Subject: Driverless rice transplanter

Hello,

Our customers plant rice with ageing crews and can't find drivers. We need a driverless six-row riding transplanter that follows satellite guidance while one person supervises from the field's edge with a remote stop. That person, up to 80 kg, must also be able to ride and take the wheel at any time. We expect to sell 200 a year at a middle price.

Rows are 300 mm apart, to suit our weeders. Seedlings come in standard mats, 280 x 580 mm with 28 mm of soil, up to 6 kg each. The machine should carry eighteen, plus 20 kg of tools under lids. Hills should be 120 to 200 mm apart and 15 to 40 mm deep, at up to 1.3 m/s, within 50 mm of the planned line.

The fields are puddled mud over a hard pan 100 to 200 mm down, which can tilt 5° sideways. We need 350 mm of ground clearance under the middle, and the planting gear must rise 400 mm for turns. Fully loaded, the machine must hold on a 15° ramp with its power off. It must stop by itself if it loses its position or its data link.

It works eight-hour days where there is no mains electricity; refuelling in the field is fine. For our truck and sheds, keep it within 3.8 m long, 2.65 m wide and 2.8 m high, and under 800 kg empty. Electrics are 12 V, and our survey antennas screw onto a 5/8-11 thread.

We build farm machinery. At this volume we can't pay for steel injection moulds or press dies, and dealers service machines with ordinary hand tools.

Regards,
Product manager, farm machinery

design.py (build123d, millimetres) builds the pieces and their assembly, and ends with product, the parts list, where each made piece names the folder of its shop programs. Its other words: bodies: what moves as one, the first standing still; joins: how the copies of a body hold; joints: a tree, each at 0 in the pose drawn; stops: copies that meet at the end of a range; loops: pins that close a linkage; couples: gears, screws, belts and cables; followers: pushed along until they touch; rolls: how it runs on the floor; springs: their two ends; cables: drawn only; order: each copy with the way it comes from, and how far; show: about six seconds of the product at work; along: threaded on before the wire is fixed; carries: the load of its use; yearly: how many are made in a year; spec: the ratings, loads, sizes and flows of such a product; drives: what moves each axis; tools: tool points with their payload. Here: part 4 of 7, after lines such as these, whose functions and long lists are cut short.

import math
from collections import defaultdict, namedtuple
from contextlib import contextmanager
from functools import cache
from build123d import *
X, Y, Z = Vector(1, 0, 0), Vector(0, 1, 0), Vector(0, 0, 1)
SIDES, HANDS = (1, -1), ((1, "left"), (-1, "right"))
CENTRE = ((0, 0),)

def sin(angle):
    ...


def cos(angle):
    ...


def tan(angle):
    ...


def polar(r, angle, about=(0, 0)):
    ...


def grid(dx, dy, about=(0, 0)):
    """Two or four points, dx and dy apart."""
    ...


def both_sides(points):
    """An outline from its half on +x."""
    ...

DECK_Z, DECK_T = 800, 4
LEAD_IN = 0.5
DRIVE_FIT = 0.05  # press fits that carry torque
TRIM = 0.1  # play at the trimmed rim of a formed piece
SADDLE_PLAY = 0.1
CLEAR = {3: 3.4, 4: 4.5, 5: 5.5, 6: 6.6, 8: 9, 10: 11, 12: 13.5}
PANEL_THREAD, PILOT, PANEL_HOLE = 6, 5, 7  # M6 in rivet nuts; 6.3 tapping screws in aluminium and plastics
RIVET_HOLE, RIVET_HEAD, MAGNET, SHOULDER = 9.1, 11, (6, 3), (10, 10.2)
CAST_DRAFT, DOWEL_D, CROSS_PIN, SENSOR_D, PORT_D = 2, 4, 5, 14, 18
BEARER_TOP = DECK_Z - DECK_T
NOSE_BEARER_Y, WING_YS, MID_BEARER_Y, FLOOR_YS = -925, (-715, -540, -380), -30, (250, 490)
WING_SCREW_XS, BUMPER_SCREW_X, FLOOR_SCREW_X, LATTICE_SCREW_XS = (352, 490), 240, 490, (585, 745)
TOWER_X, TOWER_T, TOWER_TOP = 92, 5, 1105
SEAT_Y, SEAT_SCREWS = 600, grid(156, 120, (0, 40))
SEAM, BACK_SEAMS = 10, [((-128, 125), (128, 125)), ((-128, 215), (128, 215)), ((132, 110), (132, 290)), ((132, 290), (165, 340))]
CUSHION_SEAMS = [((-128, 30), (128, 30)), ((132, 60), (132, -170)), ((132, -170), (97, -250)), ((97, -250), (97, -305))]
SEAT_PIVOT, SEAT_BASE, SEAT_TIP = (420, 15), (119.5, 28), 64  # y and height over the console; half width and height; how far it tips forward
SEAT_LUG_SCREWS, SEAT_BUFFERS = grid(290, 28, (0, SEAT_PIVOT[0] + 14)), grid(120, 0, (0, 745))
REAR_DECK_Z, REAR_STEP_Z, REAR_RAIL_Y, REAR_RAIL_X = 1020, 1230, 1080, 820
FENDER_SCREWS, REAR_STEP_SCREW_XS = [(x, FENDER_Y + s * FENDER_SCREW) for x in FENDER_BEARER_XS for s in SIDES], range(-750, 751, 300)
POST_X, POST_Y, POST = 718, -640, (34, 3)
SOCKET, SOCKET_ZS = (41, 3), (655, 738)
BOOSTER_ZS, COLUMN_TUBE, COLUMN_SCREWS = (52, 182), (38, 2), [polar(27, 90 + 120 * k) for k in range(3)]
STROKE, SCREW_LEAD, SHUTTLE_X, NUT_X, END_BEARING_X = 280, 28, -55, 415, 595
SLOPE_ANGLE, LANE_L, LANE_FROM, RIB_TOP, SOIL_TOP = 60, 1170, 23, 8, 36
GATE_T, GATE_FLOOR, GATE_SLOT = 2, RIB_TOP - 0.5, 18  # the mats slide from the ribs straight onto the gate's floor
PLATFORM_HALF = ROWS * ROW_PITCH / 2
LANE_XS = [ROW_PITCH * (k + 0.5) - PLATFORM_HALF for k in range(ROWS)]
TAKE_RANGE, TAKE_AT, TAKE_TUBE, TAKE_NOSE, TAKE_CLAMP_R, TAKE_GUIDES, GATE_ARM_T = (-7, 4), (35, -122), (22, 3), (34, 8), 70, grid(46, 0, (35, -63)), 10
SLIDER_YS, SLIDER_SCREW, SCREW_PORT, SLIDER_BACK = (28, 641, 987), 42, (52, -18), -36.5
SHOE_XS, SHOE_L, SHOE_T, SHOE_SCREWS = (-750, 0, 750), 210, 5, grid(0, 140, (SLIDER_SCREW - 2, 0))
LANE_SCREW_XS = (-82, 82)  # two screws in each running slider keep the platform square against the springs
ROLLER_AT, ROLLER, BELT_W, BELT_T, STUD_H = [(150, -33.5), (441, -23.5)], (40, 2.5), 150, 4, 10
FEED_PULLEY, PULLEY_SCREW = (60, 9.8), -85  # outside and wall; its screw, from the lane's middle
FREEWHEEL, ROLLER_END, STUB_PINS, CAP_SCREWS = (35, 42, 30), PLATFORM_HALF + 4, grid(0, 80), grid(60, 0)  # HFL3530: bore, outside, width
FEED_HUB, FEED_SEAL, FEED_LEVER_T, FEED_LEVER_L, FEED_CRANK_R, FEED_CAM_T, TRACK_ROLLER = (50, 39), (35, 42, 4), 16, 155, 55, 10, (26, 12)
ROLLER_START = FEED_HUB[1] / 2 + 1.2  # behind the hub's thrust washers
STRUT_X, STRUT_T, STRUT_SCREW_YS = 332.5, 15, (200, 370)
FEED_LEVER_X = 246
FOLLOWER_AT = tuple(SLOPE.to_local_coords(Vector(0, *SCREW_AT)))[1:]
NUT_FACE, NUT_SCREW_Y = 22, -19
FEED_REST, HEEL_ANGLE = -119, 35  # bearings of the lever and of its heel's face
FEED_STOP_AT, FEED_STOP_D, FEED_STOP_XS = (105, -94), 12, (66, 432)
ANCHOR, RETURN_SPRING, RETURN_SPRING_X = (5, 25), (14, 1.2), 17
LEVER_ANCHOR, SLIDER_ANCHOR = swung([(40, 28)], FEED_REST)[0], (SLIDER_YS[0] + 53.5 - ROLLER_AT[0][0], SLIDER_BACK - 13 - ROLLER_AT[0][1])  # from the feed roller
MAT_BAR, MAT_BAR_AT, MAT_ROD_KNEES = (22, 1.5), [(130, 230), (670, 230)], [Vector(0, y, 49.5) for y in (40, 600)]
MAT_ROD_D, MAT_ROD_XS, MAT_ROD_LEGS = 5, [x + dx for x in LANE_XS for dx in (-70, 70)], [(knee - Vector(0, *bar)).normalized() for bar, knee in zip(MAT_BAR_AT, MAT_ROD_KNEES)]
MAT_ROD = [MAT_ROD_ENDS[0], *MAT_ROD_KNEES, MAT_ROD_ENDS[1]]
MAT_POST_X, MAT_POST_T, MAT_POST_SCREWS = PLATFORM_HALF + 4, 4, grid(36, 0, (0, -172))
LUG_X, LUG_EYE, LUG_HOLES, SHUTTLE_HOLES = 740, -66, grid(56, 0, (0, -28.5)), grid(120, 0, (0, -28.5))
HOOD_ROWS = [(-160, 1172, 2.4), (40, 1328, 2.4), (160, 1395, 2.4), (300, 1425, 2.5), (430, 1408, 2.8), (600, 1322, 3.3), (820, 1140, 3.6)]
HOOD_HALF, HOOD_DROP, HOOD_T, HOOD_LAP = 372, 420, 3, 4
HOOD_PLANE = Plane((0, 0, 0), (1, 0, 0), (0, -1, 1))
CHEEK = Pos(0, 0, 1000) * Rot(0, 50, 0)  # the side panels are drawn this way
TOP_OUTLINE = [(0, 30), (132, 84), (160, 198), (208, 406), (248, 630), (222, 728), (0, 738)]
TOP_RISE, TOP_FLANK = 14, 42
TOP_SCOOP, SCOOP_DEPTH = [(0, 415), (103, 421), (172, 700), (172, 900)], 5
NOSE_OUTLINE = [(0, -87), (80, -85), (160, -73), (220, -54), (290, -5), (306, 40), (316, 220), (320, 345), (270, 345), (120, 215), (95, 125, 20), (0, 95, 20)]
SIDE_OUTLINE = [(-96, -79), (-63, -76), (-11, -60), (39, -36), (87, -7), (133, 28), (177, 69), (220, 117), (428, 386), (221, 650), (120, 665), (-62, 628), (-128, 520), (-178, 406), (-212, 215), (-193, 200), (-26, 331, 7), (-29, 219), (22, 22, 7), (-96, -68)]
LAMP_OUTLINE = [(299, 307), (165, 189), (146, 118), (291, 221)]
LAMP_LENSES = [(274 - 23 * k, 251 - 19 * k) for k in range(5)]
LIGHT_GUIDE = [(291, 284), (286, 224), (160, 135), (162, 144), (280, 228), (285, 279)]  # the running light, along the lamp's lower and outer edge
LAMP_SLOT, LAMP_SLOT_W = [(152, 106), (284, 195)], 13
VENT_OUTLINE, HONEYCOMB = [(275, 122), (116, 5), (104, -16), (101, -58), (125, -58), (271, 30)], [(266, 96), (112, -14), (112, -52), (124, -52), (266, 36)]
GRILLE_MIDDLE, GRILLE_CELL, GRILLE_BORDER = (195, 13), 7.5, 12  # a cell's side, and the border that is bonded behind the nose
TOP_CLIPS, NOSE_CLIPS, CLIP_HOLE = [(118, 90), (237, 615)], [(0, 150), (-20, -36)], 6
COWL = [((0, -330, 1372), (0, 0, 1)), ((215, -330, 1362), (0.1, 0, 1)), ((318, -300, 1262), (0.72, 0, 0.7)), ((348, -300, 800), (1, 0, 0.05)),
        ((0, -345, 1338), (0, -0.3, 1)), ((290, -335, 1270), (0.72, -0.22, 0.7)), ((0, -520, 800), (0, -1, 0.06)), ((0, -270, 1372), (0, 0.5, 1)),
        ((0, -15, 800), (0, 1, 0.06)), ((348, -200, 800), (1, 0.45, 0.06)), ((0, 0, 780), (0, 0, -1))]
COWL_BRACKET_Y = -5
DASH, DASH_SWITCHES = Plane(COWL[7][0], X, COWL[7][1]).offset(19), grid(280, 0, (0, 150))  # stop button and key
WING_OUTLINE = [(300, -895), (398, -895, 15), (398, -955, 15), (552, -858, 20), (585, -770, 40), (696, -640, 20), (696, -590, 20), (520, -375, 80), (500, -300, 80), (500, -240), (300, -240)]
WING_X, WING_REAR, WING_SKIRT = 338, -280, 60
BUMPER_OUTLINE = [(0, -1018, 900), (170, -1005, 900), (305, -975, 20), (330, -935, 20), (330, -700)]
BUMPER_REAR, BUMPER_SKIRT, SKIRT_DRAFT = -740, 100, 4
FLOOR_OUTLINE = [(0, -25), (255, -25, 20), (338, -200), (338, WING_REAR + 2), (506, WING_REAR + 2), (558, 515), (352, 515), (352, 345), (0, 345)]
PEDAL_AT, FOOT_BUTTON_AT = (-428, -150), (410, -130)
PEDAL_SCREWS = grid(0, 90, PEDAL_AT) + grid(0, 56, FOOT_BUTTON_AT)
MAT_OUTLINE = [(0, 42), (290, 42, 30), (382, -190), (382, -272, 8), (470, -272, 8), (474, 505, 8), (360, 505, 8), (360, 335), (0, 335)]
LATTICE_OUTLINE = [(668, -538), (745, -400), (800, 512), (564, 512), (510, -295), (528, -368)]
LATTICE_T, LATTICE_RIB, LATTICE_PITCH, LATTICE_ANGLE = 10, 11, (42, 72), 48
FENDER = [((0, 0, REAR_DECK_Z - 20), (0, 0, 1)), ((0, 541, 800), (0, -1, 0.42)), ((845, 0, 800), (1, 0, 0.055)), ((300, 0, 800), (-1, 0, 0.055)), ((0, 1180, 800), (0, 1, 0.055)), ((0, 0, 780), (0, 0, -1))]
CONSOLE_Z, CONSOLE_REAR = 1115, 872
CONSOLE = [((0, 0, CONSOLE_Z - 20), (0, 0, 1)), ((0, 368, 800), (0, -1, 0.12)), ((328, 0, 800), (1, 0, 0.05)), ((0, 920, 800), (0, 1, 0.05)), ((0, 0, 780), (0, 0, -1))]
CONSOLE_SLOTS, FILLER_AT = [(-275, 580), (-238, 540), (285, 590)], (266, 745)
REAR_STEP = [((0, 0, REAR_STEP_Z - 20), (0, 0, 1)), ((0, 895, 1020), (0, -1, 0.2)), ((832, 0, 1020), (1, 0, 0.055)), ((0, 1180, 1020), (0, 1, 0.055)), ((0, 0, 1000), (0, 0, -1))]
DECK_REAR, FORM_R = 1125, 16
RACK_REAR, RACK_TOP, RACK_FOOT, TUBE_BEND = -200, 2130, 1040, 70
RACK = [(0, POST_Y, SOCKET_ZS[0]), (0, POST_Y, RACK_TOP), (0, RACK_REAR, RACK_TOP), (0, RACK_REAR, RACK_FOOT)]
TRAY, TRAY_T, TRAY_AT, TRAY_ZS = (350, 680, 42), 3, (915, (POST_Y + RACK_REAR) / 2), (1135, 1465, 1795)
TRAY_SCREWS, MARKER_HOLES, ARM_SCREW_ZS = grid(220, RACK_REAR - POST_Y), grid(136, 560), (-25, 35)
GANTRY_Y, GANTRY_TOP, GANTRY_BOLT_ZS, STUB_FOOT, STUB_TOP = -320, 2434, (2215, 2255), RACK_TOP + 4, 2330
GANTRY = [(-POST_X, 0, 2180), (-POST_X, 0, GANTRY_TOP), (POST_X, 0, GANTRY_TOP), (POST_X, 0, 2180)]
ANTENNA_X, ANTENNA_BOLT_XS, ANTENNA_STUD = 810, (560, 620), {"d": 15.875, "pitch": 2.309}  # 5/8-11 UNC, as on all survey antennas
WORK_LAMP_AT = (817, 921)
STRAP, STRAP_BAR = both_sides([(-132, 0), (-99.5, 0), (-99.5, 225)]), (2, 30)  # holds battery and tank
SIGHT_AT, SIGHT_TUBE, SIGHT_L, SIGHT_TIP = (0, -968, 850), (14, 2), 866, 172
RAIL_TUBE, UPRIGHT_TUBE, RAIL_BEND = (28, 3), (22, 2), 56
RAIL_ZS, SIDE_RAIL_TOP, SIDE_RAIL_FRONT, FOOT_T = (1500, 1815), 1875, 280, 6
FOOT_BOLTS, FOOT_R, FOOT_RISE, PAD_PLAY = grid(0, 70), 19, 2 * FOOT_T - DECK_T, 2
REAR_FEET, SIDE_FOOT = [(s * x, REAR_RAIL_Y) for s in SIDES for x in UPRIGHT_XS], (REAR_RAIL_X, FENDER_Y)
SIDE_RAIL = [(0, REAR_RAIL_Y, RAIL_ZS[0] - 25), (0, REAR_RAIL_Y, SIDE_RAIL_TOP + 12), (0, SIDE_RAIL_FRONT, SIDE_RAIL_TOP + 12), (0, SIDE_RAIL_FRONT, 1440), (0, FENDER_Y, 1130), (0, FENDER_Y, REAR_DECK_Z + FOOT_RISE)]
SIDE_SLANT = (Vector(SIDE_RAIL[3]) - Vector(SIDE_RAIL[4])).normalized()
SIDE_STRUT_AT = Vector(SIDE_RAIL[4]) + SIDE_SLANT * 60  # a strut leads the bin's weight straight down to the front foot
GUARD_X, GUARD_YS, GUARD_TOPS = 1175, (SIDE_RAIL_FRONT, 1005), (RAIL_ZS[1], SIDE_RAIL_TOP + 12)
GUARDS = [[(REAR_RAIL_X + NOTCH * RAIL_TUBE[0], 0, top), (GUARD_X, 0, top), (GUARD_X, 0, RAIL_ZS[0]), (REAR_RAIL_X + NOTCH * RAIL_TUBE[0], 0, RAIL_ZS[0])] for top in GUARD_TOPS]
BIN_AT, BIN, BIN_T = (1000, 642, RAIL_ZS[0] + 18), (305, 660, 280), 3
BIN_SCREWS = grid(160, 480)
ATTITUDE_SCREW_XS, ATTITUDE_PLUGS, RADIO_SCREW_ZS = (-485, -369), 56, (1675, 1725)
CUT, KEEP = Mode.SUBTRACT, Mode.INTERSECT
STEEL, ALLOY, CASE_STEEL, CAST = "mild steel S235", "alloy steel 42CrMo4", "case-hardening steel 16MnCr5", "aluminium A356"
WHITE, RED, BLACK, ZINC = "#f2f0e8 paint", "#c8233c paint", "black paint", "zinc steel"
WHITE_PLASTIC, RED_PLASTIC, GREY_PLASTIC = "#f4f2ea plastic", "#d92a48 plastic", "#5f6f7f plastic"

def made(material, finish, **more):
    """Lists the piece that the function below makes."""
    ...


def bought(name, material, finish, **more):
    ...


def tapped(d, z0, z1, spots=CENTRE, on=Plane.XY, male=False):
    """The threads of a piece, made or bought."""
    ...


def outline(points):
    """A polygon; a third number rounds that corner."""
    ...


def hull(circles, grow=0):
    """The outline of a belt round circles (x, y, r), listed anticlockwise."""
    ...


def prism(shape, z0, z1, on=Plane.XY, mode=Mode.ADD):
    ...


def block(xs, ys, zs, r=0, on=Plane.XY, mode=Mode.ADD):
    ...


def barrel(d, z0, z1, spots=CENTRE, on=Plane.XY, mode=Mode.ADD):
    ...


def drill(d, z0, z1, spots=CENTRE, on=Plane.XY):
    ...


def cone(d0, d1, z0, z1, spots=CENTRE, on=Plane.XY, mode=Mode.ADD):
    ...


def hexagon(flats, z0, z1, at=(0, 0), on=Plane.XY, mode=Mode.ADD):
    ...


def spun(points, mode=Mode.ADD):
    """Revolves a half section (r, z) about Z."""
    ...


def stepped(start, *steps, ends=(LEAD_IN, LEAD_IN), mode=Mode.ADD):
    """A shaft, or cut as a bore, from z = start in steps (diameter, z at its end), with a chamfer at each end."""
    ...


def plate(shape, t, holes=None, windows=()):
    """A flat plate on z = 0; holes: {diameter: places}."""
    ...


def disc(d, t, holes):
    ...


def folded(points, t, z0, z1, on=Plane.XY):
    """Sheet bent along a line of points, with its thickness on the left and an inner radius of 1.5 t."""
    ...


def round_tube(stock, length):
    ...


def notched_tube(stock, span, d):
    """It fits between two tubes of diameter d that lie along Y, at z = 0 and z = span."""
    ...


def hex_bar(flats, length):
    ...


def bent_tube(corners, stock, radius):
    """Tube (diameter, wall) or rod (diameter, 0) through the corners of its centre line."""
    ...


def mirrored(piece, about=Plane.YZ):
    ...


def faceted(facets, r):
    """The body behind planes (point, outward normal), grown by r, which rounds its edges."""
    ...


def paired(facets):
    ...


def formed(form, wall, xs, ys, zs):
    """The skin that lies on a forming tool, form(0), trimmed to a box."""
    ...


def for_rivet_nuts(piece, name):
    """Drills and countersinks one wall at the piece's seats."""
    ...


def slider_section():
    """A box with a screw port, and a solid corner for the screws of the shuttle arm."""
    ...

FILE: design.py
@made("aluminium 6063-T6", "aluminium")
def make_slider():
    with BuildPart() as part:
        prism(slider_section(), -PLATFORM_HALF, PLATFORM_HALF)
        drill(PILOT, 0, 3, [(SLIDER_SCREW, x + dx) for x in LANE_XS for dx in (0, *LANE_SCREW_XS)], Plane.XZ)
        drill(PILOT, -SLIDER_BACK - 3, -SLIDER_BACK, [(y, x + dx) for x in SHOE_XS for y, dx in SHOE_SCREWS], Plane.XZ)
        drill(ANCHOR[0], -SLIDER_BACK - 13, -SLIDER_BACK, [(ROLLER_AT[0][0] + SLIDER_ANCHOR[0] - SLIDER_YS[0], FEED_LEVER_X + RETURN_SPRING_X)], Plane.XZ)
        drill(PILOT, SCREW_PORT[0] - 5, 60, [(z, x + dx) for dx, holes in ((-NUT_X, SHUTTLE_HOLES), (LUG_X, LUG_HOLES), (-LUG_X, LUG_HOLES)) for x, z in holes], Plane.YZ)
    return part.part


@made("aluminium 5052-H32", RED)
def make_side_board():
    edge = [(12, GATE_FLOOR + 2), (LANE_FROM, GATE_FLOOR + 2), (LANE_FROM + 4, 2), (62, 2), (62, -40, 5), (120, -73, 20), (481, -63, 40), (600, 0, 10), (672, 0), (672, -40, 5), (1057, -40, 30), (1192, 0, 10), (1192, 45, 20), (700, 75, 60), (66, 75, 30), (12, 40, 10)]
    return plate(edge, 4, {46: ROLLER_AT, CLEAR[6]: [(y + dy, z + dz) for y, z in MAT_BAR_AT for dy, dz in MAT_POST_SCREWS], PANEL_HOLE: [(y + SCREW_PORT[0], SCREW_PORT[1]) for y in SLIDER_YS],
                           PILOT: [(y + dy, z) for y, z in ROLLER_AT for dy, _ in CAP_SCREWS]})


@made("aluminium 6063-T6", "aluminium")
def make_upper_roller():
    return round_tube(ROLLER, 2 * ROLLER_END)


def feed_roller(side):
    """The driven roller is in two lengths, pinned on the stub that carries the freewheel; the belts' pulleys are screwed on it."""
    pulleys = [side * (x + PULLEY_SCREW - FEED_LEVER_X) - ROLLER_START for x in LANE_XS]
    return drilled(round_tube(ROLLER, ROLLER_END - side * FEED_LEVER_X - ROLLER_START), (CROSS_PIN, -25, 25, [(0, STUB_PINS[1][1] - ROLLER_START)], Plane.XZ),
                   (PILOT, 0, 25 * side, [(0, z) for z in pulleys if z > 0], Plane.XZ))


@made("PP", "black plastic")
def make_feed_pulley():
    return drilled(Pos(0, 0, PULLEY_SCREW - 10) * round_tube(FEED_PULLEY, BELT_W / 2 - PULLEY_SCREW + 10), (PANEL_HOLE, 0, 35, [(0, PULLEY_SCREW)], Plane.XZ))


@made("aluminium 6063-T6", "aluminium")
def make_long_feed_roller():
    return feed_roller(-1)


@made("aluminium 6063-T6", "aluminium")
def make_short_feed_roller():
    return feed_roller(1)


@made(CASE_STEEL, "steel")
def make_feed_stub():
    bore, width = FREEWHEEL[0], 2 * ROLLER_START - 0.4
    with BuildPart() as part:
        stepped(-52, (bore - 0.6, -width / 2), (bore, width / 2), (bore - 0.6, 52))
        drill(24, -52, 52)
        drill(CROSS_PIN + 0.2, -20, 20, STUB_PINS, Plane.XZ)
    return part.part


@bought("drawn-cup roller clutch with two needle bearings HFL3530, 35 x 42 x 30", "steel", "steel", grams=58)
def make_freewheel():
    bore, outside, width = FREEWHEEL
    return disc(outside + DRIVE_FIT, width, {bore + 0.05: CENTRE})


@made("acetal (POM)", "black plastic")
def make_roller_strut():
    """Bears both rollers against the pull of the belts."""
    (low, deep), (high, z) = ROLLER_AT
    blank = plate([(low - 30, deep - 26.5, 12), (high + 30, z - 26.5, 12), (high + 30, 0), (low - 30, 0)], STRUT_T, {ROLLER[0] + 0.6: ROLLER_AT})
    return drilled(blank, (PILOT, 0, 18, [(y, STRUT_T / 2) for y in STRUT_SCREW_YS], Plane.XZ))


@made("acetal (POM)", "black plastic")
def make_roller_cap():
    with BuildPart() as part:
        stepped(-8, (45.6, 4), (74, 9))
        drill(ROLLER[0] + 0.4, -8, 5)
        drill(PANEL_HOLE, 4, 9, CAP_SCREWS)
    return part.part


@bought("studded elastic seedling feed belt, 150 x 705", "rubber NR", "black rubber")
def make_feed_belt():
    """It is drawn as fitted: stretched 5%, to 90 N in each run. Its studs stand 2.5 into the mat."""
    wheels = [(*p, d / 2) for p, d in zip(ROLLER_AT, (FEED_PULLEY[0], ROLLER[0]))]
    low, high = map(Vector, ROLLER_AT)
    studs = [Pos(y - 2, high.Y + ROLLER[0] / 2 + 1, 1 - BELT_W / 2) * Solid.make_box(4, BELT_T + STUD_H - 1, BELT_W - 2) for y in range(int(low.X) + 10, int(high.X), 30)]
    with BuildPart() as part:
        prism(hull(wheels, BELT_T), -BELT_W / 2, BELT_W / 2)
        prism(hull(wheels), -BELT_W / 2, BELT_W / 2, mode=CUT)
        add(studs + [stud.mirror(Plane(low, z_dir=Z.cross(high - low))) for stud in studs])
    return part.part


@made("steel C45", ZINC)
def make_feed_lever():
    """At each end of the stroke a cam's roller runs along its straight flank and swings it; its spring brings the heel back on the feed stop."""
    flank, heel = TRACK_ROLLER[0] / 2, Pos(Vector(FEED_STOP_AT) - Vector(ROLLER_AT[0])) * spin(HEEL_ANGLE) * Pos(0, -FEED_STOP_D / 2)
    with BuildPart() as part:
        barrel(FEED_HUB[0] + 10, 0, FEED_LEVER_T)
        prism([(0, -10), (70, flank, 40), (FEED_LEVER_L, flank, 3), (FEED_LEVER_L, flank + 11, 5), (40, 44, 30), (-5, 28)], 0, FEED_LEVER_T, Plane(spin(FEED_REST)))
        prism([(-12, 0, 3), (45, 0), (-12, -30)], 0, FEED_LEVER_T, Plane(heel))
        stepped(0, (FEED_HUB[0], FEED_LEVER_T), ends=(0, LEAD_IN), mode=CUT)
        drill(ANCHOR[0], 0, FEED_LEVER_T, [LEVER_ANCHOR])
    return part.part


@made("steel C45", ZINC)
def make_feed_hub():
    """It holds the greased freewheel between two seals."""
    d, width = FEED_HUB
    with BuildPart() as part:
        stepped(-width / 2, (d + DRIVE_FIT, width / 2))
        stepped(-width / 2, (FREEWHEEL[1], width / 2), mode=CUT)
    return part.part


@bought("thrust washer AS 3552, 35 x 52 x 1", "stainless steel 420", "stainless steel")
def make_thrust_washer():
    return disc(52, 1, {FREEWHEEL[0] + 0.1: CENTRE})


@bought("grooved pin with neck for a spring's hook, DIN 1469 5 x 25", "stainless steel 304", "stainless steel")
def make_spring_anchor():
    d, length = ANCHOR
    with BuildPart() as part:
        stepped(2.5 - length, (d, -0.8), (d - 1.8, 0.8), (d, 2.5), ends=(0.3, 0.3))
    return part.part


def return_length():
    return round(math.dist(LEVER_ANCHOR, SLIDER_ANCHOR) - ANCHOR[0] / 2, 1)


@made("stainless steel 304", "stainless steel")
def make_return_spring():
    return round_tube(RETURN_SPRING, return_length())


@bought("hexagon-head tapping screw ISO 1479 ST6.3 x 16", "steel", ZINC, threads=[{"male": True, "d": 6.3, "pitch": -1.8, "from": (0, 0, 0), "to": (0, 0, -16)}])
def make_shuttle_arm_screw():
    """A spanner reaches it beside the feed roller."""
    with BuildPart() as part:
        spun([(0, -16), (0.6, -16), (3.15, -11), (3.15, 0), (0, 0)])
        hexagon(10, 0, 4.7)
    return part.part


@made(STEEL, ZINC)
def make_shuttle_arm():
    """Its foot lies on the follower; the slot lets the platform follow the take lever."""
    foot, screw = FOLLOWER_AT[1] + NUT_FACE + 0.1, SLIDER_YS[0] + 65 - FOLLOWER_AT[0] - NUT_SCREW_Y
    with BuildPart() as part:
        add(plate(both_sides([(24, foot + 25), (95, -42, 8), (95, -18, 8)]), 5, {PANEL_HOLE: SHUTTLE_HOLES, 60: [(0, -80)]}))
        folded([(foot, screw + 20), (foot, 0), (foot + 25, 0)], 5, -24, 24, Plane.YZ)
        prism(hull([(0, screw + shift, SHOULDER[0] / 2 + 0.1) for shift in TAKE_RANGE]), -foot - 6, -foot, Plane.XZ, CUT)
    return part.part


@made(STEEL, BLACK)
def make_mat_bar():
    return drilled(round_tube(MAT_BAR, 2 * MAT_POST_X), (MAT_ROD_D + 0.2, 0, MAT_BAR[0], [(0, MAT_POST_X + x) for x in MAT_ROD_XS], Plane.YZ))


@made(STEEL, BLACK)
def make_mat_post():
    """Its slots set the rods to the mat's thickness."""
    foot = MAT_POST_SCREWS[0][1]
    slots = [hull([(y, z + dz, CLEAR[6] / 2) for dz in (-6, 4)]) for y, z in MAT_POST_SCREWS]
    return plate(both_sides([(29, foot - 17, 6), (29, foot + 17, 30), (15, 16, 12)]), MAT_POST_T, {5: CENTRE}, slots)


@made(STEEL, BLACK)
def make_mat_rod():
    return bent_tube(MAT_ROD, (MAT_ROD_D, 0), 20)


@bought("mats of rice seedlings", "foam", "#6fb030 paint", prop=True, grams=10000)
def make_seedling_mat():
    with BuildPart() as part:
        block((-140, 140), (LANE_FROM - 1, 997), (RIB_TOP, SOIL_TOP))
        block((-139, 139), (977, 1232), (RIB_TOP + 10, 35))
        rows = [(y, *xs) for y in range(175, 1232, 53) for xs in (((-136, -76), (-64, 64), (76, 136)) if y < 780 else ((-136, 136),))]
        add([Solid.extrude((Plane.XZ.offset(-y) * outline([(x1, 30), *ragged([(x1, 70), (x0, 70)], 115, 28, 1.7 * y), (x0, 30)])).face(), Y * -22) for y, x0, x1 in rows])
    return part.part


# Hood

@cache
def hood_curves():
    """Crest and fullness along the hood."""
    places = [row[0] for row in HOOD_ROWS]
    return Edge.make_spline([Vector(*row) for row in HOOD_ROWS], parameters=places).geom_adaptor()


def hood_outside(point):
    """Positive outside the hood's body, for a point in the hood's own frame."""
    _, crest, n = hood_curves().Value(point[1]).Coord()
    return (abs(point[0]) / HOOD_HALF) ** n + (max(point[2] - crest + HOOD_DROP, 0) / HOOD_DROP) ** n - 1


def hood_point(x, y, lift=0, frame=Location()):
    """The point of the hood over (x, y) of a panel's frame, lifted along its normal, and that normal."""
    foot, way, low, high = tuple((frame * Pos(x, y)).position), tuple(axis_of(frame)), 0, 1500
    for _ in range(36):
        z = (low + high) / 2
        point = [f + z * w for f, w in zip(foot, way)]
        low, high = (low, z) if hood_outside(point) > 0 else (z, high)
    slope = Vector([hood_outside([p + 0.01 * (k == i) for k, p in enumerate(point)]) - hood_outside(point) for i in range(3)])
    normal = axis_of(frame.inverse(), (slope * 1e6).normalized())
    return Vector(x, y, z) + normal * lift, normal


def hood_sheet(xs, ys, pitch, lift, frame=Location()):
    """A sheet of the hood's surface; lift(x, y) raises it."""
    rows = [[hood_point(x, y, lift(x, y), frame)[0] for y in range(ys[0], ys[1] + pitch, pitch)] for x in range(xs[0], xs[1] + pitch, pitch)]
    return Face.make_surface_from_array_of_points(rows, tol=0.1, min_deg=3)


def ramp(x, y, half_outline, width):
    """Rises smoothly from 0 at a symmetric outline to 1 at that width inside it."""
    rise = 1
    for (ax, ay), (bx, by) in zip(half_outline, half_outline[1:]):
        for px in (x, -x):
            t = min(1, max(0, ((bx - ax) * (y - ay) - (by - ay) * (px - ax)) / math.hypot(bx - ax, by - ay) / width))
            rise *= t * t * (3 - 2 * t)
    return rise


def top_lift(x, y):
    flanks = [TOP_OUTLINE[0], TOP_OUTLINE[1], TOP_OUTLINE[4]]
    return HOOD_LAP + 1 + TOP_RISE * ramp(abs(x) + 8, y - 8, flanks, TOP_FLANK) - SCOOP_DEPTH * ramp(x, y, TOP_SCOOP[:3], 28)


@cache
def top_sheet():
    return hood_sheet((-280, 280), (0, 770), 14, top_lift)


@cache
def nose_sheet(lift=-HOOD_LAP):
    return hood_sheet((-340, 340), (-120, 380), 20, lambda x, y: lift)


@cache
def side_sheet():
    return hood_sheet((-240, 450), (-110, 700), 30, lambda x, y: 0, CHEEK)


def panel(sheet, shape, t=HOOD_T):
    add(Solid.thicken(sheet, t))
    prism(shape, -200, 1600, mode=KEEP)


def clip_places(side):
    """Where push clips hold the top to nose and side, and the side to the nose, in the hood's frame."""
    spots = [hood_point(x, y) for x, y in TOP_CLIPS] + [((CHEEK * Pos(p)).position, axis_of(CHEEK, n)) for p, n in (hood_point(x, y, 0, CHEEK) for x, y in NOSE_CLIPS)]
    return [Plane((side * p.X, p.Y, p.Z), z_dir=(side * n.X, n.Y, n.Z)) for p, n in spots]


def clip_holes(which, sides, frame=Location()):
    for s in sides:
        for k in which:
            drill(CLIP_HOLE, -10, 25, on=Plane(frame * clip_places(s)[k].location))


@made("ASA", RED_PLASTIC)
def make_hood_top():
    with BuildPart() as part:
        panel(top_sheet(), both_sides(TOP_OUTLINE))
        clip_holes([0, 1], SIDES)
    return part.part


@made("ASA", GREY_PLASTIC)
def make_hood_nose():
    with BuildPart() as part:
        panel(nose_sheet(), both_sides(NOSE_OUTLINE))
        for s in SIDES:
            prism(vent_window(s), 0, 1600, mode=CUT)
            prism(lamp_slot(s), 0, 1600, mode=CUT)
            for seat, d in zip(lamp_seats(s), (CLEAR[4], CLEAR[4], 9)):
                drill(d, -6, 0, on=seat)
        clip_holes([0, 2, 3], SIDES)
    return part.part


def lamp_seats(side):
    """Where two screws and the lead pass through the nose."""
    return [Plane((side * p.X, p.Y, p.Z), z_dir=(side * n.X, n.Y, n.Z)) for p, n in (hood_point(x, y) for x, y in LAMP_LENSES[::4] + LAMP_LENSES[2:3])]


def vent_window(side):
    return outline([(side * x, y, 8) for x, y in VENT_OUTLINE])


def lamp_slot(side):
    """The air slot under a headlamp."""
    return hull([(side * x, y, LAMP_SLOT_W / 2) for x, y in LAMP_SLOT])


@made("ASA", WHITE_PLASTIC)
@cache
def make_hood_side_left():
    with BuildPart() as part:
        panel(side_sheet(), SIDE_OUTLINE)
        clip_holes([1, 2, 3], [1], CHEEK.inverse())
        drill(PANEL_HOLE, HOOD_HALF - 5, HOOD_HALF + 10, [(y, DECK_Z + 35) for y in WING_YS[1:]], Plane((HOOD_PLANE.location * CHEEK).inverse() * Plane.YZ.location))
    return part.part


@made("ASA", WHITE_PLASTIC)
def make_hood_side_right():
    return mirrored(make_hood_side_left())


@made("PA12", "#52616f plastic")
@cache
def make_grille_left():
    """Honeycomb air inlet, bonded behind the nose's window, where its plain border shows as a sunk frame. Cells and rim stand square to its middle, so they leave no feather edge."""
    field, (middle, facing) = outline(HONEYCOMB).face(), hood_point(*GRILLE_MIDDLE)
    square = Plane(middle, z_dir=facing)

    def on_face(x, y):
        point, normal = hood_point(x, y)
        return tuple(square.to_local_coords(point - Z * HOOD_LAP / normal.Z))[:2]

    cells = [(x, y) for i in range(10) for j in range(12) if field.is_inside((x := 115 + 16 * i, y := -50 + 18 * j + 9 * (i % 2), 0))]
    with BuildSketch() as mesh:
        add(outline([on_face(*tuple(edge @ t)[:2]) for edge in Wire.make_polygon(VENT_OUTLINE).edges() for t in ((0, 1 / 3, 2 / 3) if edge.length > 50 else (0,))]))
        offset(amount=GRILLE_BORDER)
        for cell in cells:
            add(outline([on_face(*polar(GRILLE_CELL, 60 * k, cell)) for k in range(6)]), mode=CUT)
    with BuildPart() as part:
        add(Solid.thicken(nose_sheet(-HOOD_LAP - HOOD_T - 0.1), HOOD_T))
        prism(mesh.sketch, -100, 100, square, KEEP)
    return part.part


@made("PA12", "#52616f plastic")
def make_grille_right():
    return mirrored(make_grille_left())


@bought("LED headlamp, left, 12 V 15 W", "PC", "#d5dde3 plastic", grams=260)
@cache
def make_headlamp_left():
    with BuildPart() as guide:
        panel(nose_sheet(3), LIGHT_GUIDE, 5)
    with BuildPart() as part:
        panel(nose_sheet(-0.6), [(x, y, 4) for x, y in LAMP_OUTLINE], 6)
        add(guide.part)
        for point, normal in (hood_point(x, y) for x, y in LAMP_LENSES):
            cone(20, 12, 3, 9, on=Plane(point, z_dir=normal))
        for seat in lamp_seats(1)[:2]:
            drill(3.2, -2, 7, on=seat)
    return part.part


@bought("LED headlamp, right, 12 V 15 W", "PC", "#d5dde3 plastic", grams=260)
def make_headlamp_right():
    return mirrored(make_headlamp_left())


def cowl_form(grow):
    return faceted(paired(COWL), FORM_R + grow)


def column_window():
    return hull([(0, -95, 36), (0, -75, 36)])


@made("ASA", GREY_PLASTIC)
def make_dash_cowl():
    with BuildPart() as part:
        formed(cowl_form, HOOD_T, (-400, 400), (-470, 100), (DECK_Z + 4, 1500))
        prism(column_window(), 1100, 1500, mode=CUT)
        drill(PILOT, -400, 400, [(WING_YS[2], DECK_Z + 35)], Plane.YZ)
        drill(PANEL_HOLE, -20, 20, grid(300, 0, (0, DECK_Z + 35)), Plane.XZ)
        drill(22.3, -10, 10, DASH_SWITCHES, DASH)
    return part.part


@made("aluminium 5052-H32", BLACK)
def make_hood_bracket():
    with BuildPart() as part:
        folded([(-32, 0), (0, 0), (0, 48)], 3, -14, 14, Plane.XZ)
        drill(PANEL_HOLE, 0, 3, [(-20, 0)])
        drill(PILOT, -3, 0, [(0, 35)], Plane.YZ)
    return part.part


@bought("fir-tree panel clip 6 x 18", "PA6", "#c9cdd0 plastic")
def make_panel_clip():
    with BuildPart() as part:
        stepped(-18, (CLIP_HOLE + 0.08, 0), (10, 1.5), ends=(1.5, 1))
    return part.part


# Decks

def skirted(points, depth, grow):
    """The tool of a deck moulding: a flat top with a round edge and a drafted skirt."""
    with BuildSketch(Plane.XY.offset(DECK_Z - depth - 15)) as foot:
        add(outline(points))
        offset(amount=(depth + 15 - DECK_T) * tan(SKIRT_DRAFT) - DECK_T + grow / cos(SKIRT_DRAFT), kind=Kind.INTERSECTION)
    with BuildPart() as part:
        extrude(foot.sketch, depth + 15 - DECK_T + grow, taper=SKIRT_DRAFT)
        fillet(part.edges().group_by(Axis.Z)[-1], 6 + grow)
    return part.part


def wing_form(grow):
    return skirted(WING_OUTLINE, WING_SKIRT, grow)


def bumper_form(grow):
    return skirted(both_sides(BUMPER_OUTLINE), BUMPER_SKIRT, grow)


@made("ASA", WHITE_PLASTIC)
@cache
def make_deck_wing_left():
    with BuildPart() as part:
        formed(wing_form, DECK_T, (WING_X, 800), (-1100, WING_REAR), (DECK_Z - WING_SKIRT, DECK_Z + 1))
        drill(PANEL_HOLE, BEARER_TOP - 1, DECK_Z, [(x, y) for x in WING_SCREW_XS for y in WING_YS])
    return part.part


@made("ASA", WHITE_PLASTIC)
def make_deck_wing_right():
    return mirrored(make_deck_wing_left())


@made("ASA", WHITE_PLASTIC)
def make_bumper():
    with BuildPart() as part:
        formed(bumper_form, DECK_T, (-400, 400), (-1100, BUMPER_REAR), (DECK_Z - BUMPER_SKIRT, DECK_Z + 1))
        drill(PANEL_HOLE, BEARER_TOP - 1, DECK_Z, grid(2 * BUMPER_SCREW_X, 0, (0, NOSE_BEARER_Y)) + grid(0, 20, (-35, -968)))
    return part.part


@made("aluminium 5052-H32", WHITE)
def make_floor_plate():
    return plate(both_sides(FLOOR_OUTLINE), DECK_T, {PANEL_HOLE: [(s * FLOOR_SCREW_X, y) for s in SIDES for y in (MID_BEARER_Y, *FLOOR_YS)], PILOT: PEDAL_SCREWS + grid(300, 0, (0, COWL_BRACKET_Y + 20)), 12: [PEDAL_AT, FOOT_BUTTON_AT]})


@made("rubber EPDM", "#d4566a rubber")
def make_floor_mat():
    return plate(both_sides(MAT_OUTLINE), 3, {PANEL_HOLE: PEDAL_SCREWS, 12: [PEDAL_AT, FOOT_BUTTON_AT]})


@made("aluminium 5052-H32", "#a81c30 paint")
def make_lattice_step():
    """Lengthwise and slanting ribs inside a rim, solid round the screws."""
    (dx, dy), lean = LATTICE_PITCH, tan(LATTICE_ANGLE)
    w, h = dx - LATTICE_RIB, dy - LATTICE_RIB / cos(LATTICE_ANGLE)
    bolts = [(x, y) for x in LATTICE_SCREW_XS for y in (MID_BEARER_Y, *FLOOR_YS)]
    with BuildSketch() as field:
        add(outline(LATTICE_OUTLINE))
        offset(amount=-LATTICE_RIB, kind=Kind.INTERSECTION)
        with Locations(*bolts):
            Rectangle(30, 30, mode=CUT)
    with BuildSketch() as cells:
        with Locations(*[(521 + dx * i, -800 + dy * j + dx * i * lean) for i in range(7) for j in range(19)]):
            Polygon((0, 0), (w, w * lean), (w, w * lean + h), (0, h), align=None)
        add(field.sketch, mode=KEEP)
    with BuildPart() as part:
        prism([(x, y, 8) for x, y in LATTICE_OUTLINE], 0, LATTICE_T)
        extrude([f for f in cells.faces() if f.area > 4.5 * f.outer_wire().length and min(e.length for e in f.edges()) > 0.5], LATTICE_T, dir=Z, mode=CUT)
        drill(PANEL_HOLE, 0, LATTICE_T, bolts)
    return part.part


def fender_form(grow):
    return faceted(FENDER, FORM_R + grow)


@made("ASA", WHITE_PLASTIC)
@cache
def make_fender_left():
    with BuildPart() as part:
        formed(fender_form, DECK_T, (352, 900), (400, DECK_REAR), (DECK_Z, 1100))
        drill(PANEL_HOLE, 1000, 1100, FENDER_SCREWS)
        prism(foot_outline(SIDE_FOOT, PAD_PLAY), 1000, 1100, mode=CUT)
    return part.part


@made("ASA", WHITE_PLASTIC)
def make_fender_right():
    return mirrored(make_fender_left())


def console_form(grow):
    return faceted(paired(CONSOLE), FORM_R + grow)


def console_windows():
    """Two hand holes under the seat, for the battery's posts and fuse and for the petrol tap; the lever gates; the tank's filler."""
    hand_holes = [outline([(s * x, y, 20) for x, y in ((110, 600), (214, 600), (214, 780), (110, 780))]) for s in SIDES]
    return hand_holes + [hull([(x, y - 70, 9), (x, y + 70, 9)]) for x, y in CONSOLE_SLOTS] + [hull([(*p, 31) for p in grid(0, 4, FILLER_AT)])]


@made("ASA", "#c8233c plastic")
def make_seat_console():
    with BuildPart() as part:
        formed(console_form, DECK_T, (-400, 400), (300, CONSOLE_REAR), (DECK_Z, 1200))
        drill(CLEAR[8], 1100, 1200, SEAT_LUG_SCREWS + SEAT_BUFFERS)
        drill(CLEAR[6], 1100, 1200, [p for slot in CONSOLE_SLOTS for p in grid(0, 180, slot)])
        for window in console_windows():
            prism(window, 1100, 1200, mode=CUT)
    return part.part


def tower_window():
    return outline([(x, y, 12) for x, y in both_sides([(112, 1000), (112, TOWER_TOP + 25)])])


def rear_step_form(grow):
    return faceted(paired(REAR_STEP), FORM_R + grow)


@made("ASA", WHITE_PLASTIC)
def make_rear_step():
    with BuildPart() as part:
        formed(rear_step_form, DECK_T, (-900, 900), (800, DECK_REAR), (REAR_DECK_Z + 1, 1300))
        prism(tower_window(), -920, -860, Plane.XZ, CUT)
        drill(PANEL_HOLE, 1200, 1300, [(x, REAR_RAIL_Y) for x in REAR_STEP_SCREW_XS])
        for spot in REAR_FEET:
            prism(foot_outline(spot, PAD_PLAY), 1200, 1300, mode=CUT)
    return part.part


# Racks

def drilled(piece, *rows):
    """rows: (diameter, from, to, places, plane)."""
    with BuildPart() as part:
        add(piece)
        for row in rows:
            drill(*row)
    return part.part


@made("structural steel S355", WHITE)
def make_rack_post():
    arms = [(0, z + dz) for z in TRAY_ZS for dz in ARM_SCREW_ZS]
    post = drilled(bent_tube(RACK, POST, TUBE_BEND), (CLEAR[8], 0, 700, [(0, SOCKET_ZS[0] + z) for z in (18, 62)], Plane.XZ), (CLEAR[6], 0, 700, arms, Plane.XZ))
    return for_rivet_nuts(post, "Rack post")


@made(STEEL, WHITE)
def make_rack_stay():
    return round_tube(RAIL_TUBE, RACK_REAR - POST_Y - POST[0])


@made(STEEL, WHITE)
def make_gantry_socket():
    """Its foot is notched to sit on the rack's hoop."""
    return drilled(round_tube(SOCKET, STUB_TOP - STUB_FOOT), (CLEAR[8], -30, 30, [(0, z - STUB_FOOT) for z in GANTRY_BOLT_ZS], Plane.XZ),
                   (POST[0], -30, 30, [(0, RACK_TOP - STUB_FOOT)], Plane.XZ))


@made(STEEL, WHITE)
def make_gantry():
    return drilled(bent_tube(GANTRY, POST, TUBE_BEND), (CLEAR[8], -30, 30, [(s * POST_X, z) for s in SIDES for z in GANTRY_BOLT_ZS], Plane.XZ),
                   (CLEAR[8], GANTRY_TOP - 30, GANTRY_TOP + 30, [(s * x, 0) for s in SIDES for x in ANTENNA_BOLT_XS]))


@made("aluminium 5052-H32", "#e4e8ec paint")
def make_antenna_plate():
    return plate([(537, -35, 6), (850, -35, 30), (850, 35, 30), (537, 35, 6)], 6, {CLEAR[8]: [(x, 0) for x in ANTENNA_BOLT_XS], 16.5: [(ANTENNA_X, 0)], 16: [(ANTENNA_X - 55, 0)]})


@bought("multi-band GNSS survey antenna, 5 V, TNC socket", "ASA", "white plastic", grams=400, threads=[{"male": False, **ANTENNA_STUD, "from": [0, 0, 0], "to": [0, 0, 18]}])
def make_antenna():
    with BuildPart() as part:
        spun([(0, 0), (20, 0), (22, 14), (62, 20), (76, 28, 4), (73, 40, 10), (38, 57, 90), (0, 57)])
        drill(ANTENNA_STUD["d"], 0, 18)
        barrel(12, 6, 24, [(-55, 0)])
    return part.part


@bought("hexagon bolt 5/8-11 UNC x 3/4", "steel", ZINC, threads=[{"male": True, **ANTENNA_STUD, "from": [0, 0, 0], "to": [0, 0, -19]}])
def make_antenna_bolt():
    with BuildPart() as part:
        barrel(ANTENNA_STUD["d"], -19, 0)
        hexagon(23.8, 0, 10)
    return part.part


@made(STEEL, RED)
def make_tray_arm():
    """Its web lies on the post and its flange under the tray."""
    near = POST[0] / 2
    with BuildPart() as part:
        folded([(16, 0), (-near - 3, 0), (-near - 3, -50)], 3, 34, 345, Plane.YZ)
        prism([(-16, -50, 6), (34, -50), (34, -12), (20, -12), (20, 52, 6), (-16, 52, 6)], near, near + 3, Plane.XZ)
        prism([(60, -50), (345, -50), (345, -22)], 0, 30, Plane.XZ, CUT)
        drill(PANEL_HOLE, 0, 30, [(0, z) for z in ARM_SCREW_ZS], Plane.XZ)
    return for_rivet_nuts(part.part, "Tray arm")


def tub_form(size, t, lean, grow, r=8):
    """The tool of an open tub, bottom up with its outer bottom on z = 0; size: at the rim, and deep."""
    w, length, depth = size
    walls = [((w / 2 - r - t, 0, -depth), (1, 0, lean)), *[((0, s * (length / 2 - r - t), -depth), (0, s, lean)) for s in SIDES]]
    return faceted(paired([((0, 0, -r - t), (0, 0, 1)), ((0, 0, -depth - 15), (0, 0, -1)), *walls]), r + grow)


def tray_form(grow):
    return tub_form(TRAY, TRAY_T, 0.25, grow)


def tray_notches():
    """The hand's way to the mat, in both end walls."""
    return [outline([(x, s * (TRAY[1] / 2 + y), 8) for x, y in both_sides([(58, -7), (58, 16)])]) for s in SIDES]

@made("ASA", "#d4202c plastic")
def make_tray():
    with BuildPart() as part:
        formed(tray_form, TRAY_T, (-400, 400), (-400, 400), (-TRAY[2], 1))
        for notch in tray_notches():
            prism(notch, -50, 0, mode=CUT)
        drill(PANEL_HOLE, -5, 0, TRAY_SCREWS + MARKER_HOLES)
    return part.part


@made("PP", "white plastic")
def make_seedling_board():
    """The scoop that lifts a mat from the tray."""
    slots = [hull([(x, -268, 3), (x, -130, 3)]) for x in range(-90, 91, 30)]
    return plate([(x, y, 15) for x, y in both_sides([(140, -320), (140, 260)])], 3, {18: TRAY_SCREWS + MARKER_HOLES[::2]}, [*slots, hull([(-45, 225, 14), (45, 225, 14)])])


@made("acetal (POM)", "#45484d plastic")
def make_side_marker():
    """Hangs over the last planted row, and springs aside when it is knocked."""
    with BuildPart() as part:
        barrel(10, -335, 0)
        drill(6, -18, 0)
    return part.part


@made(STEEL, WHITE)
def make_lamp_guard():
    with BuildPart() as part:
        folded([(8, -6), (180, -6), (180, 135)], 6, -22, 22, Plane.XZ)
        drill(POST[0] + SADDLE_PLAY, -6, 0)
        drill(CLEAR[8], -6, 0, [(WORK_LAMP_AT[0] - POST_X, 0)])
    return part.part


@bought("LED work lamp, 12 V 27 W", "aluminium", "#8e9498 paint", grams=450, threads=tapped(8, 0, 15))
def make_work_lamp():
    with BuildPart() as part:
        block((-56, 56), (12, 120), (-20, 24), 18, Plane.XZ)
        block((-48, 48), (20, 112), (21, 24), 12, Plane.XZ, CUT)
        cone(17, 9, 21, 26, [(0, 66)] + [polar(33, 45 * k, (0, 66)) for k in range(8)], Plane.XZ)
        block((-20, 20), (-14, 14), (0, 14), 4)
        drill(8, 0, 15)
    return part.part


# Rear rail and bins

@made(STEEL, WHITE)
def make_side_rail():
    return for_rivet_nuts(bent_tube(SIDE_RAIL, RAIL_TUBE, RAIL_BEND), "Side rail")


@made(STEEL, WHITE)
def make_rear_bar():
    return for_rivet_nuts(notched_tube(RAIL_TUBE, 2 * REAR_RAIL_X, RAIL_TUBE[0]), "Rear bar")


@made(STEEL, WHITE)
def make_rail_upright():
    return round_tube(UPRIGHT_TUBE, RAIL_ZS[0] - RAIL_TUBE[0] / 2 - REAR_STEP_Z - FOOT_RISE)


def foot_outline(spot=(0, 0), grow=0):
    return hull([(spot[0] + x, spot[1] + y, FOOT_R) for x, y in FOOT_BOLTS], grow)


@made(STEEL, WHITE)
def make_rail_foot():
    """One is welded to the rail, and one to the frame, where it stands through the deck: they are bolted steel on steel."""
    return plate(foot_outline(), FOOT_T, {CLEAR[8]: FOOT_BOLTS})


@made(STEEL, WHITE)
def make_side_strut():
    """Its foot is notched to the side rail's slant."""
    d = RAIL_TUBE[0]
    return drilled(round_tube(UPRIGHT_TUBE, RAIL_ZS[0] - d / 2 - SIDE_STRUT_AT.Z), (d, -d, d, CENTRE, Plane((0, 0, 0), X, SIDE_SLANT)))


@made(STEEL, WHITE)
def make_side_stay():
    return round_tube(RAIL_TUBE, REAR_RAIL_Y - SIDE_RAIL_FRONT - RAIL_TUBE[0])


@made(STEEL, WHITE)
def make_front_guard():
    """Its ends are notched to the side rail."""
    return drilled(bent_tube(GUARDS[0], RAIL_TUBE, RAIL_BEND), (RAIL_TUBE[0], RAIL_ZS[0] - 20, GUARD_TOPS[0] + 20, [(REAR_RAIL_X, 0)]))


@made(STEEL, WHITE)
def make_rear_guard():
    """Its ends are notched to the side rail and its stay."""
    return drilled(bent_tube(GUARDS[1], RAIL_TUBE, RAIL_BEND), (RAIL_TUBE[0], -20, 20, [(REAR_RAIL_X, z) for z in (RAIL_ZS[0], GUARD_TOPS[1])], Plane.XZ))


@made(STEEL, WHITE)
def make_front_guard_bar():
    return round_tube(UPRIGHT_TUBE, GUARD_TOPS[0] - RAIL_ZS[0] - RAIL_TUBE[0])


@made(STEEL, WHITE)
def make_rear_guard_bar():
    return round_tube(UPRIGHT_TUBE, GUARD_TOPS[1] - RAIL_ZS[0] - RAIL_TUBE[0])


@made(STEEL, WHITE)
def make_bin_bearer():
    return for_rivet_nuts(plate(both_sides([(15, -372), (15, 372)]), 4), "Bin bearer")


def bin_form(grow):
    return tub_form(BIN, BIN_T, 0.07, grow, 20)


@made("ASA", "#2b2c33 plastic")
def make_bin():
    with BuildPart() as part:
        formed(bin_form, BIN_T, (-400, 400), (-400, 400), (TRIM - BIN[2], 1))
        drill(PANEL_HOLE, -5, 0, BIN_SCREWS)
    return part.part


def lid_form(grow):
    """A skirt that goes over the bin's rim, and four raised panels."""
    with BuildPart() as part:
        add(tub_form((BIN[0] + 20, BIN[1] + 20, 26), BIN_T, 0.07, grow, 4))
        add([Pos(0, 150 * k - 225, 16) * tub_form((265, 128, 30), BIN_T, 0.3, grow) for k in range(4)])
    return part.part


@made("PETG", "#e9e9ee plastic")
def make_bin_lid():
    with BuildPart() as part:
        formed(lid_form, BIN_T, (-400, 400), (-400, 400), (-26, 30))
    return part.part


@bought("inertial attitude sensor, 12 V 2 W, CAN", "aluminium", "#dfe2e6 paint", grams=250)
def make_attitude_sensor():
    with BuildPart() as part:
        add(plate(hull([(-58, 0, 14), (58, 0, 14)]), 4, {PANEL_HOLE: grid(116, 0)}))
        block((-44, 44), (-26, 26), (0, 22), 6)
        barrel(14, -40, 0, grid(ATTITUDE_PLUGS, 0, (0, 12)), Plane.XZ)
    return part.part


@bought("radio receiver for RTK corrections and remote stop, 12 V 3 W", "PC", "#1c2226 plastic", grams=450)
def make_radio():
    with BuildPart() as part:
        block((-140, -32), (-50, 50), (0, 44), 8)
        block((-40, 13), (-38, 38), (0, 4), 4)
        drill(PANEL_HOLE, 0, 4, grid(0, 50))
    return part.part


# Driver's place

@bought("vinyl pan seat, 440 wide", "PVC", "#343b44 plastic", grams=6500, threads=tapped(8, SEAT_BASE[1], SEAT_BASE[1] + 20, SEAT_SCREWS))
def make_seat():
    back = Plane(Pos(0, 150, 60) * Rot(78, 0, 0))
    with BuildPart() as cushion:
        prism(both_sides([(222, -300, 110), (222, 170, 60)]), 35, 135)
        fillet(cushion.edges().filter_by(Plane.XY), 34)
    with BuildPart() as rest:
        prism(both_sides([(226, 0, 40), (222, 170, 200), (180, 368, 95)]), -40, 60, back)
        fillet(rest.edges().filter_by(back), 32)
    with BuildPart() as part:
        add([cushion.part, rest.part])
        prism(both_sides([(125, 112, 30), (178, 137), (178, 140)]), -100, 320, Plane.XZ, CUT)
        prism(both_sides([(128, -30, 20), (180, -62), (180, -66)]), 60, 400, Plane(back.origin, X, back.y_dir), CUT)
        for on, floor, seams in ((back, 22, BACK_SEAMS), (Plane.XY, 105, CUSHION_SEAMS)):
            for ends in {tuple(sorted((s * x, y, SEAM / 2) for x, y in seam)) for seam in seams for s in SIDES}:
                prism(hull(ends), floor, floor + 40, on, CUT)
        for s in SIDES:
            block((s * 97 - SEAM / 2, s * 97 + SEAM / 2), (-301, -294), (50, 110), mode=CUT)
        block((-150, 150), (-130, 130), (SEAT_BASE[1], 40), 20)
        drill(8, SEAT_BASE[1], SEAT_BASE[1] + 20, SEAT_SCREWS)
    return part.part


@made(STEEL, BLACK)
def make_seat_base():
    """The seat tips forward on it."""
    (half, top), pivot = SEAT_BASE, (SEAT_PIVOT[0] - SEAT_Y, SEAT_PIVOT[1])
    with BuildPart() as part:
        folded([(half, 5), (half, top), (-half, top), (-half, 5)], 2.5, -165, 10 - pivot[0], Plane.XZ)
        drill(CLEAR[8], 0, top, SEAT_SCREWS)
        drill(110, 0, top, grid(0, 150, (0, -30)))
        drill(CLEAR[6], -half, half, [pivot], Plane.YZ)
    return part.part


@made(STEEL, BLACK)
def make_seat_lug():
    """Either of its two holes is the pivot, on the left or on the right."""
    wall = SEAT_BASE[0] + 0.3 - SEAT_LUG_SCREWS[-1][0]
    with BuildPart() as part:
        folded([(wall, SEAT_PIVOT[1] + 9), (wall, 0), (12, 0)], 3, -24, 24, Plane.XZ)
        drill(CLEAR[8], 0, 3, grid(0, 28))
        drill(CLEAR[6], wall, 0, grid(28, 0, (0, SEAT_PIVOT[1])), Plane.YZ)
    return part.part


@bought("rubber buffer 40 x 25 with stud M8", "rubber NR", "black rubber", threads=tapped(8, 0, -20, male=True))
def make_seat_buffer():
    with BuildPart() as part:
        stepped(-20, (8, 0), (40, SEAT_BASE[1] - 2.5), ends=(0, 2))
    return part.part


@bought("filler neck collar 44 x 80", "rubber NBR", "black rubber")
def make_filler_collar():
    """It keeps spilt petrol out of the console."""
    return disc(80, 3, {43.6: CENTRE})


@bought("fuel tank 10 L, with cap and a tap on top", "HDPE", "#d9a0a8 plastic", grams=1400)
def make_fuel_tank():
    neck = [(FILLER_AT[0] - 175, FILLER_AT[1] - 690)]
    with BuildPart() as part:
        block((-70, 148), (-96, 96), (0, 225), 20)
        block((30, 144), (-92, 92), (225, 275), 20)
        barrel(44, 275, 350, neck)
        barrel(58, 350, 368, neck)
    return part.part


@bought("lead-acid starter battery 12 V 45 Ah, with 60 A terminal fuse", "PP", "black plastic", grams=11000)
def make_battery():
    with BuildPart() as part:
        block((-64, 64), (-96, 96), (0, 225), 6)
        for s in SIDES:
            block((s * 15.3, s * 26), (-80, 80), (225, 231), 3)
        cone(19, 17, 225, 243, grid(0, 140, (-40, 0)))
    return part.part


@made(STEEL, BLACK)
def make_strap():
    with BuildPart() as part:
        folded(STRAP, STRAP_BAR[0], -STRAP_BAR[1] / 2, STRAP_BAR[1] / 2, Plane.YZ)
        drill(PANEL_HOLE, 0, 2, grid(0, 236))
    return part.part


SWITCH_THREAD = {"d": 22, "pitch": 1, "from": [0, 0, 0]}


@bought("latching mushroom stop button, 22 mm, two NC contacts, 10 A", "PA6", "red plastic", grams=60, threads=[{"male": True, **SWITCH_THREAD, "to": [0, 0, -14]}])
def make_stop_button():
    with BuildPart() as part:
        stepped(-40, (20, -14), (22, 0), (30, 10), (20, 18), (40, 30), ends=(1, 4))
    return part.part


@bought("key starter switch, 22 mm, 12 V 60 A", "PA6", "black plastic", grams=80, threads=[{"male": True, **SWITCH_THREAD, "to": [0, 0, -14]}])
def make_key_switch():
    with BuildPart() as part:
        stepped(-40, (20, -14), (22, 0), (30, 8), ends=(1, 2))
        block((-11, 11), (-2, 2), (8, 32), 1.5)
    return part.part


@bought("panel nut M22 x 1", "PA6", "black plastic", threads=[{"male": False, **SWITCH_THREAD, "to": [0, 0, 6]}])
def make_switch_nut():
    return drilled(hex_bar(27, 6), (22, 0, 6))


@made(STEEL, BLACK)
def make_handle_bracket():
    """Forks round the column, under the motor's flange."""
    with BuildPart() as part:
        add(plate(hull([(-222, -6, 28), (0, 0, 38)]), 6, {CLEAR[6]: COLUMN_SCREWS + grid(60, 0, (-200, 0))}, [hull([(-200, -9, 7), (-200, 40, 7)])]))
        prism(hull([(0, 0, 20), (*polar(50, 30), 20)]), 0, 6, mode=CUT)
        prism(hull([(*spot, CLEAR[6] / 2 + 0.1) for spot in COLUMN_SCREWS[::2]]), 0, 6, mode=CUT)
    return part.part


TRAVEL_HANDLE = "electric travel handle with friction brake, raise and lower buttons, 3.3 V, and a throttle stalk for a Bowden cable"
SETTING_LEVER = "notched setting lever with push-pull cable"
PEDAL = "sprung electric brake pedal, 5 V"


def lever_base(w, length, screws_at):
    """It hangs under a panel; the pivot lies 25 down."""
    block((-w / 2, w / 2), (-length / 2, length / 2), (-42, 0), 5)
    block((-6.2, 6.2), (-20, 20), (-38, 0), mode=CUT)
    drill(8.1, -12, 12, [(0, -25)], Plane.YZ)
    drill(6, -14, 0, screws_at)


def lever_hub():
    barrel(22, -6, 6, [(0, -25)], Plane.YZ)
    barrel(8, -11.8, 11.8, [(0, -25)], Plane.YZ)


@bought(TRAVEL_HANDLE, "PA6", "black plastic", grams=300, threads=tapped(6, 0, -14, grid(60, 0)))
def make_travel_handle_base():
    with BuildPart() as part:
        lever_base(76, 50, grid(60, 0))
        barrel(12, -100, -30, [(0, -20)], Plane.YZ)
        barrel(26, -140, -95, [(0, -20)], Plane.YZ)
    return part.part


@bought(TRAVEL_HANDLE, "PA6", "#55585c plastic", grams=250)
def make_travel_handle():
    with BuildPart() as part:
        lever_hub()
        add(bent_tube([(0, 0, -20), (0, 0, 22), (-52, 0, 85), (-58, 0, 165)], (11, 0), 25))
        add(Pos(-58, 0, 195) * Solid.make_sphere(17))
        cone(24, 33, 150, 196, [(-58, 0)])
    return part.part


@bought(SETTING_LEVER, "steel", BLACK, grams=300, threads=tapped(6, 0, -14, grid(0, 180)))
def make_lever_base():
    with BuildPart() as part:
        lever_base(30, 196, grid(0, 180))
    return part.part


def setting_lever(height):
    with BuildPart() as part:
        lever_hub()
        barrel(9, -20, height - 40)
        stepped(height - 45, (16, height), ends=(2, 4))
    return part.part


@bought(SETTING_LEVER, "steel", BLACK, grams=150)
def make_long_lever():
    return setting_lever(185)


@bought(SETTING_LEVER, "steel", BLACK, grams=80)
def make_short_lever():
    return setting_lever(52)


@bought(PEDAL, "PA6-GF30", "black plastic", grams=300)
def make_pedal_base():
    with BuildPart() as part:
        block((-30, 30), (-56, 56), (0, 4), 8)
        block((-22, 22), (-22, 22), (0, 44), 5)
        block((-6.2, 6.2), (-30, 30), (8, 44), mode=CUT)
        drill(8.1, -12, 12, [(0, 25)], Plane.YZ)
        drill(PANEL_HOLE, 0, 4, grid(0, 90))
    return part.part


@bought(PEDAL, "PA6-GF30", "black plastic", grams=200)
def make_brake_pedal():
    with BuildPart() as hub:
        lever_hub()
    with BuildPart() as part:
        add(up(50) * hub.part)
        block((-5, 5), (-8, 8), (25, 105))
        block((-36, 36), (-45, 45), (-6, 6), 10, Plane(up(105) * Rot(-50, 0, 0)))
    return part.part


@bought("foot switch for the differential lock, 12 V 10 A", "PA6", "#3a3230 plastic", grams=120)
def make_foot_button():
    with BuildPart() as part:
        add(plate(hull([(0, -28, 12), (0, 28, 12)]), 4, {PANEL_HOLE: grid(0, 56)}))
        stepped(0, (22, 38), (42, 50), ends=(0, 3))
    return part.part


@made(STEEL, WHITE)
def make_sight_bracket():
    with BuildPart() as part:
        folded([(-46, 0), (-9, 0), (-9, 66)], 3, -19, 19, Plane.XZ)
        drill(CLEAR[6], 0, 3, grid(0, 20, (-35, 0)))
        drill(6.3, -12, -9, [(0, SIGHT_AT[2] - DECK_Z)], Plane.YZ)
    return part.part


@made("rubber EPDM", "black rubber")
def make_friction_washer():
    """The rod squeezes it by a fifth."""
    return disc(24, 2.5, {6.2: CENTRE})


@made("aluminium 6063-T6", WHITE)
def make_sighting_rod():
    return drilled(round_tube(SIGHT_TUBE, SIGHT_L + 15), (6.2, -10, 10, [(0, 15)], Plane.YZ))


@made("PA12", RED_PLASTIC)
def make_sight_tip():
    with BuildPart() as part:
        spun([(0, -20), (4.4, -20), (4.9, -19.5), (4.9, 0), (8, 0), (8, SIGHT_TIP - 50), (4.5, SIGHT_TIP), (0, SIGHT_TIP)])
    return part.part


# What the machine carries

def ragged(corners, depth, pitch, phase=0):
    """An outline with a fringe of leaf tips."""
    points = []
    for a, b in zip(map(Vector, corners), map(Vector, corners[1:])):
        count, out = round((b - a).length / pitch), (b - a).normalized().cross(Z)
        for k in range(count):
            tip = a + (b - a) * ((k + 0.5) / count) + out * depth * (0.7 + 0.3 * sin(137 * k + phase))
            points += [tuple(a + (b - a) * (k / count) + out * 8 * sin(180 * k / count))[:2], tuple(tip)[:2]]
    return [*points, corners[-1]]


@bought("rolled mat of rice seedlings", "foam", "#c9b49b paint", prop=True, grams=3000)
def make_seedling_roll():
    turns = range(0, 800, 20)
    with BuildPart() as part:
        prism([polar(28 + a / 18, a - 90) for a in turns] + [polar(10 + a / 18, a - 90) for a in reversed(turns)], -140, 140, Plane.YZ)
        block((-150, 150), (-80, 80), (-80, -62), mode=CUT)
    return part.part


@bought("leaves of rolled rice seedlings", "foam", "#6fae35 paint", prop=True, grams=300)
def make_seedling_leaves():
    with BuildPart() as part:
        block((-130, 130), (-120, 120), (0, 46))
        for k in range(3):
            prism(ragged([(4 * k - 150, 23 * k - 275), (170 - 9 * k, 23 * k - 275), (170 - 9 * k, 275 - 23 * k), (4 * k - 150, 275 - 23 * k)], 75, 26 + 5 * k, 70 * k), 45 + 14 * k, 60 + 14 * k)
    return part.part


@bought("tuft of rice seedlings", "foam", "#66a832 paint", prop=True, grams=200)
def make_seedling_tuft():
    with BuildPart() as part:
        for k in range(3):
            prism(ragged([(-135, -55), (135, -55), (135, 55), (-135, 55), (-135, -50)], 22 + 12 * k, 24 + 5 * k, 70 * k), 30 * k, 30 * k + 30)
    return part.part
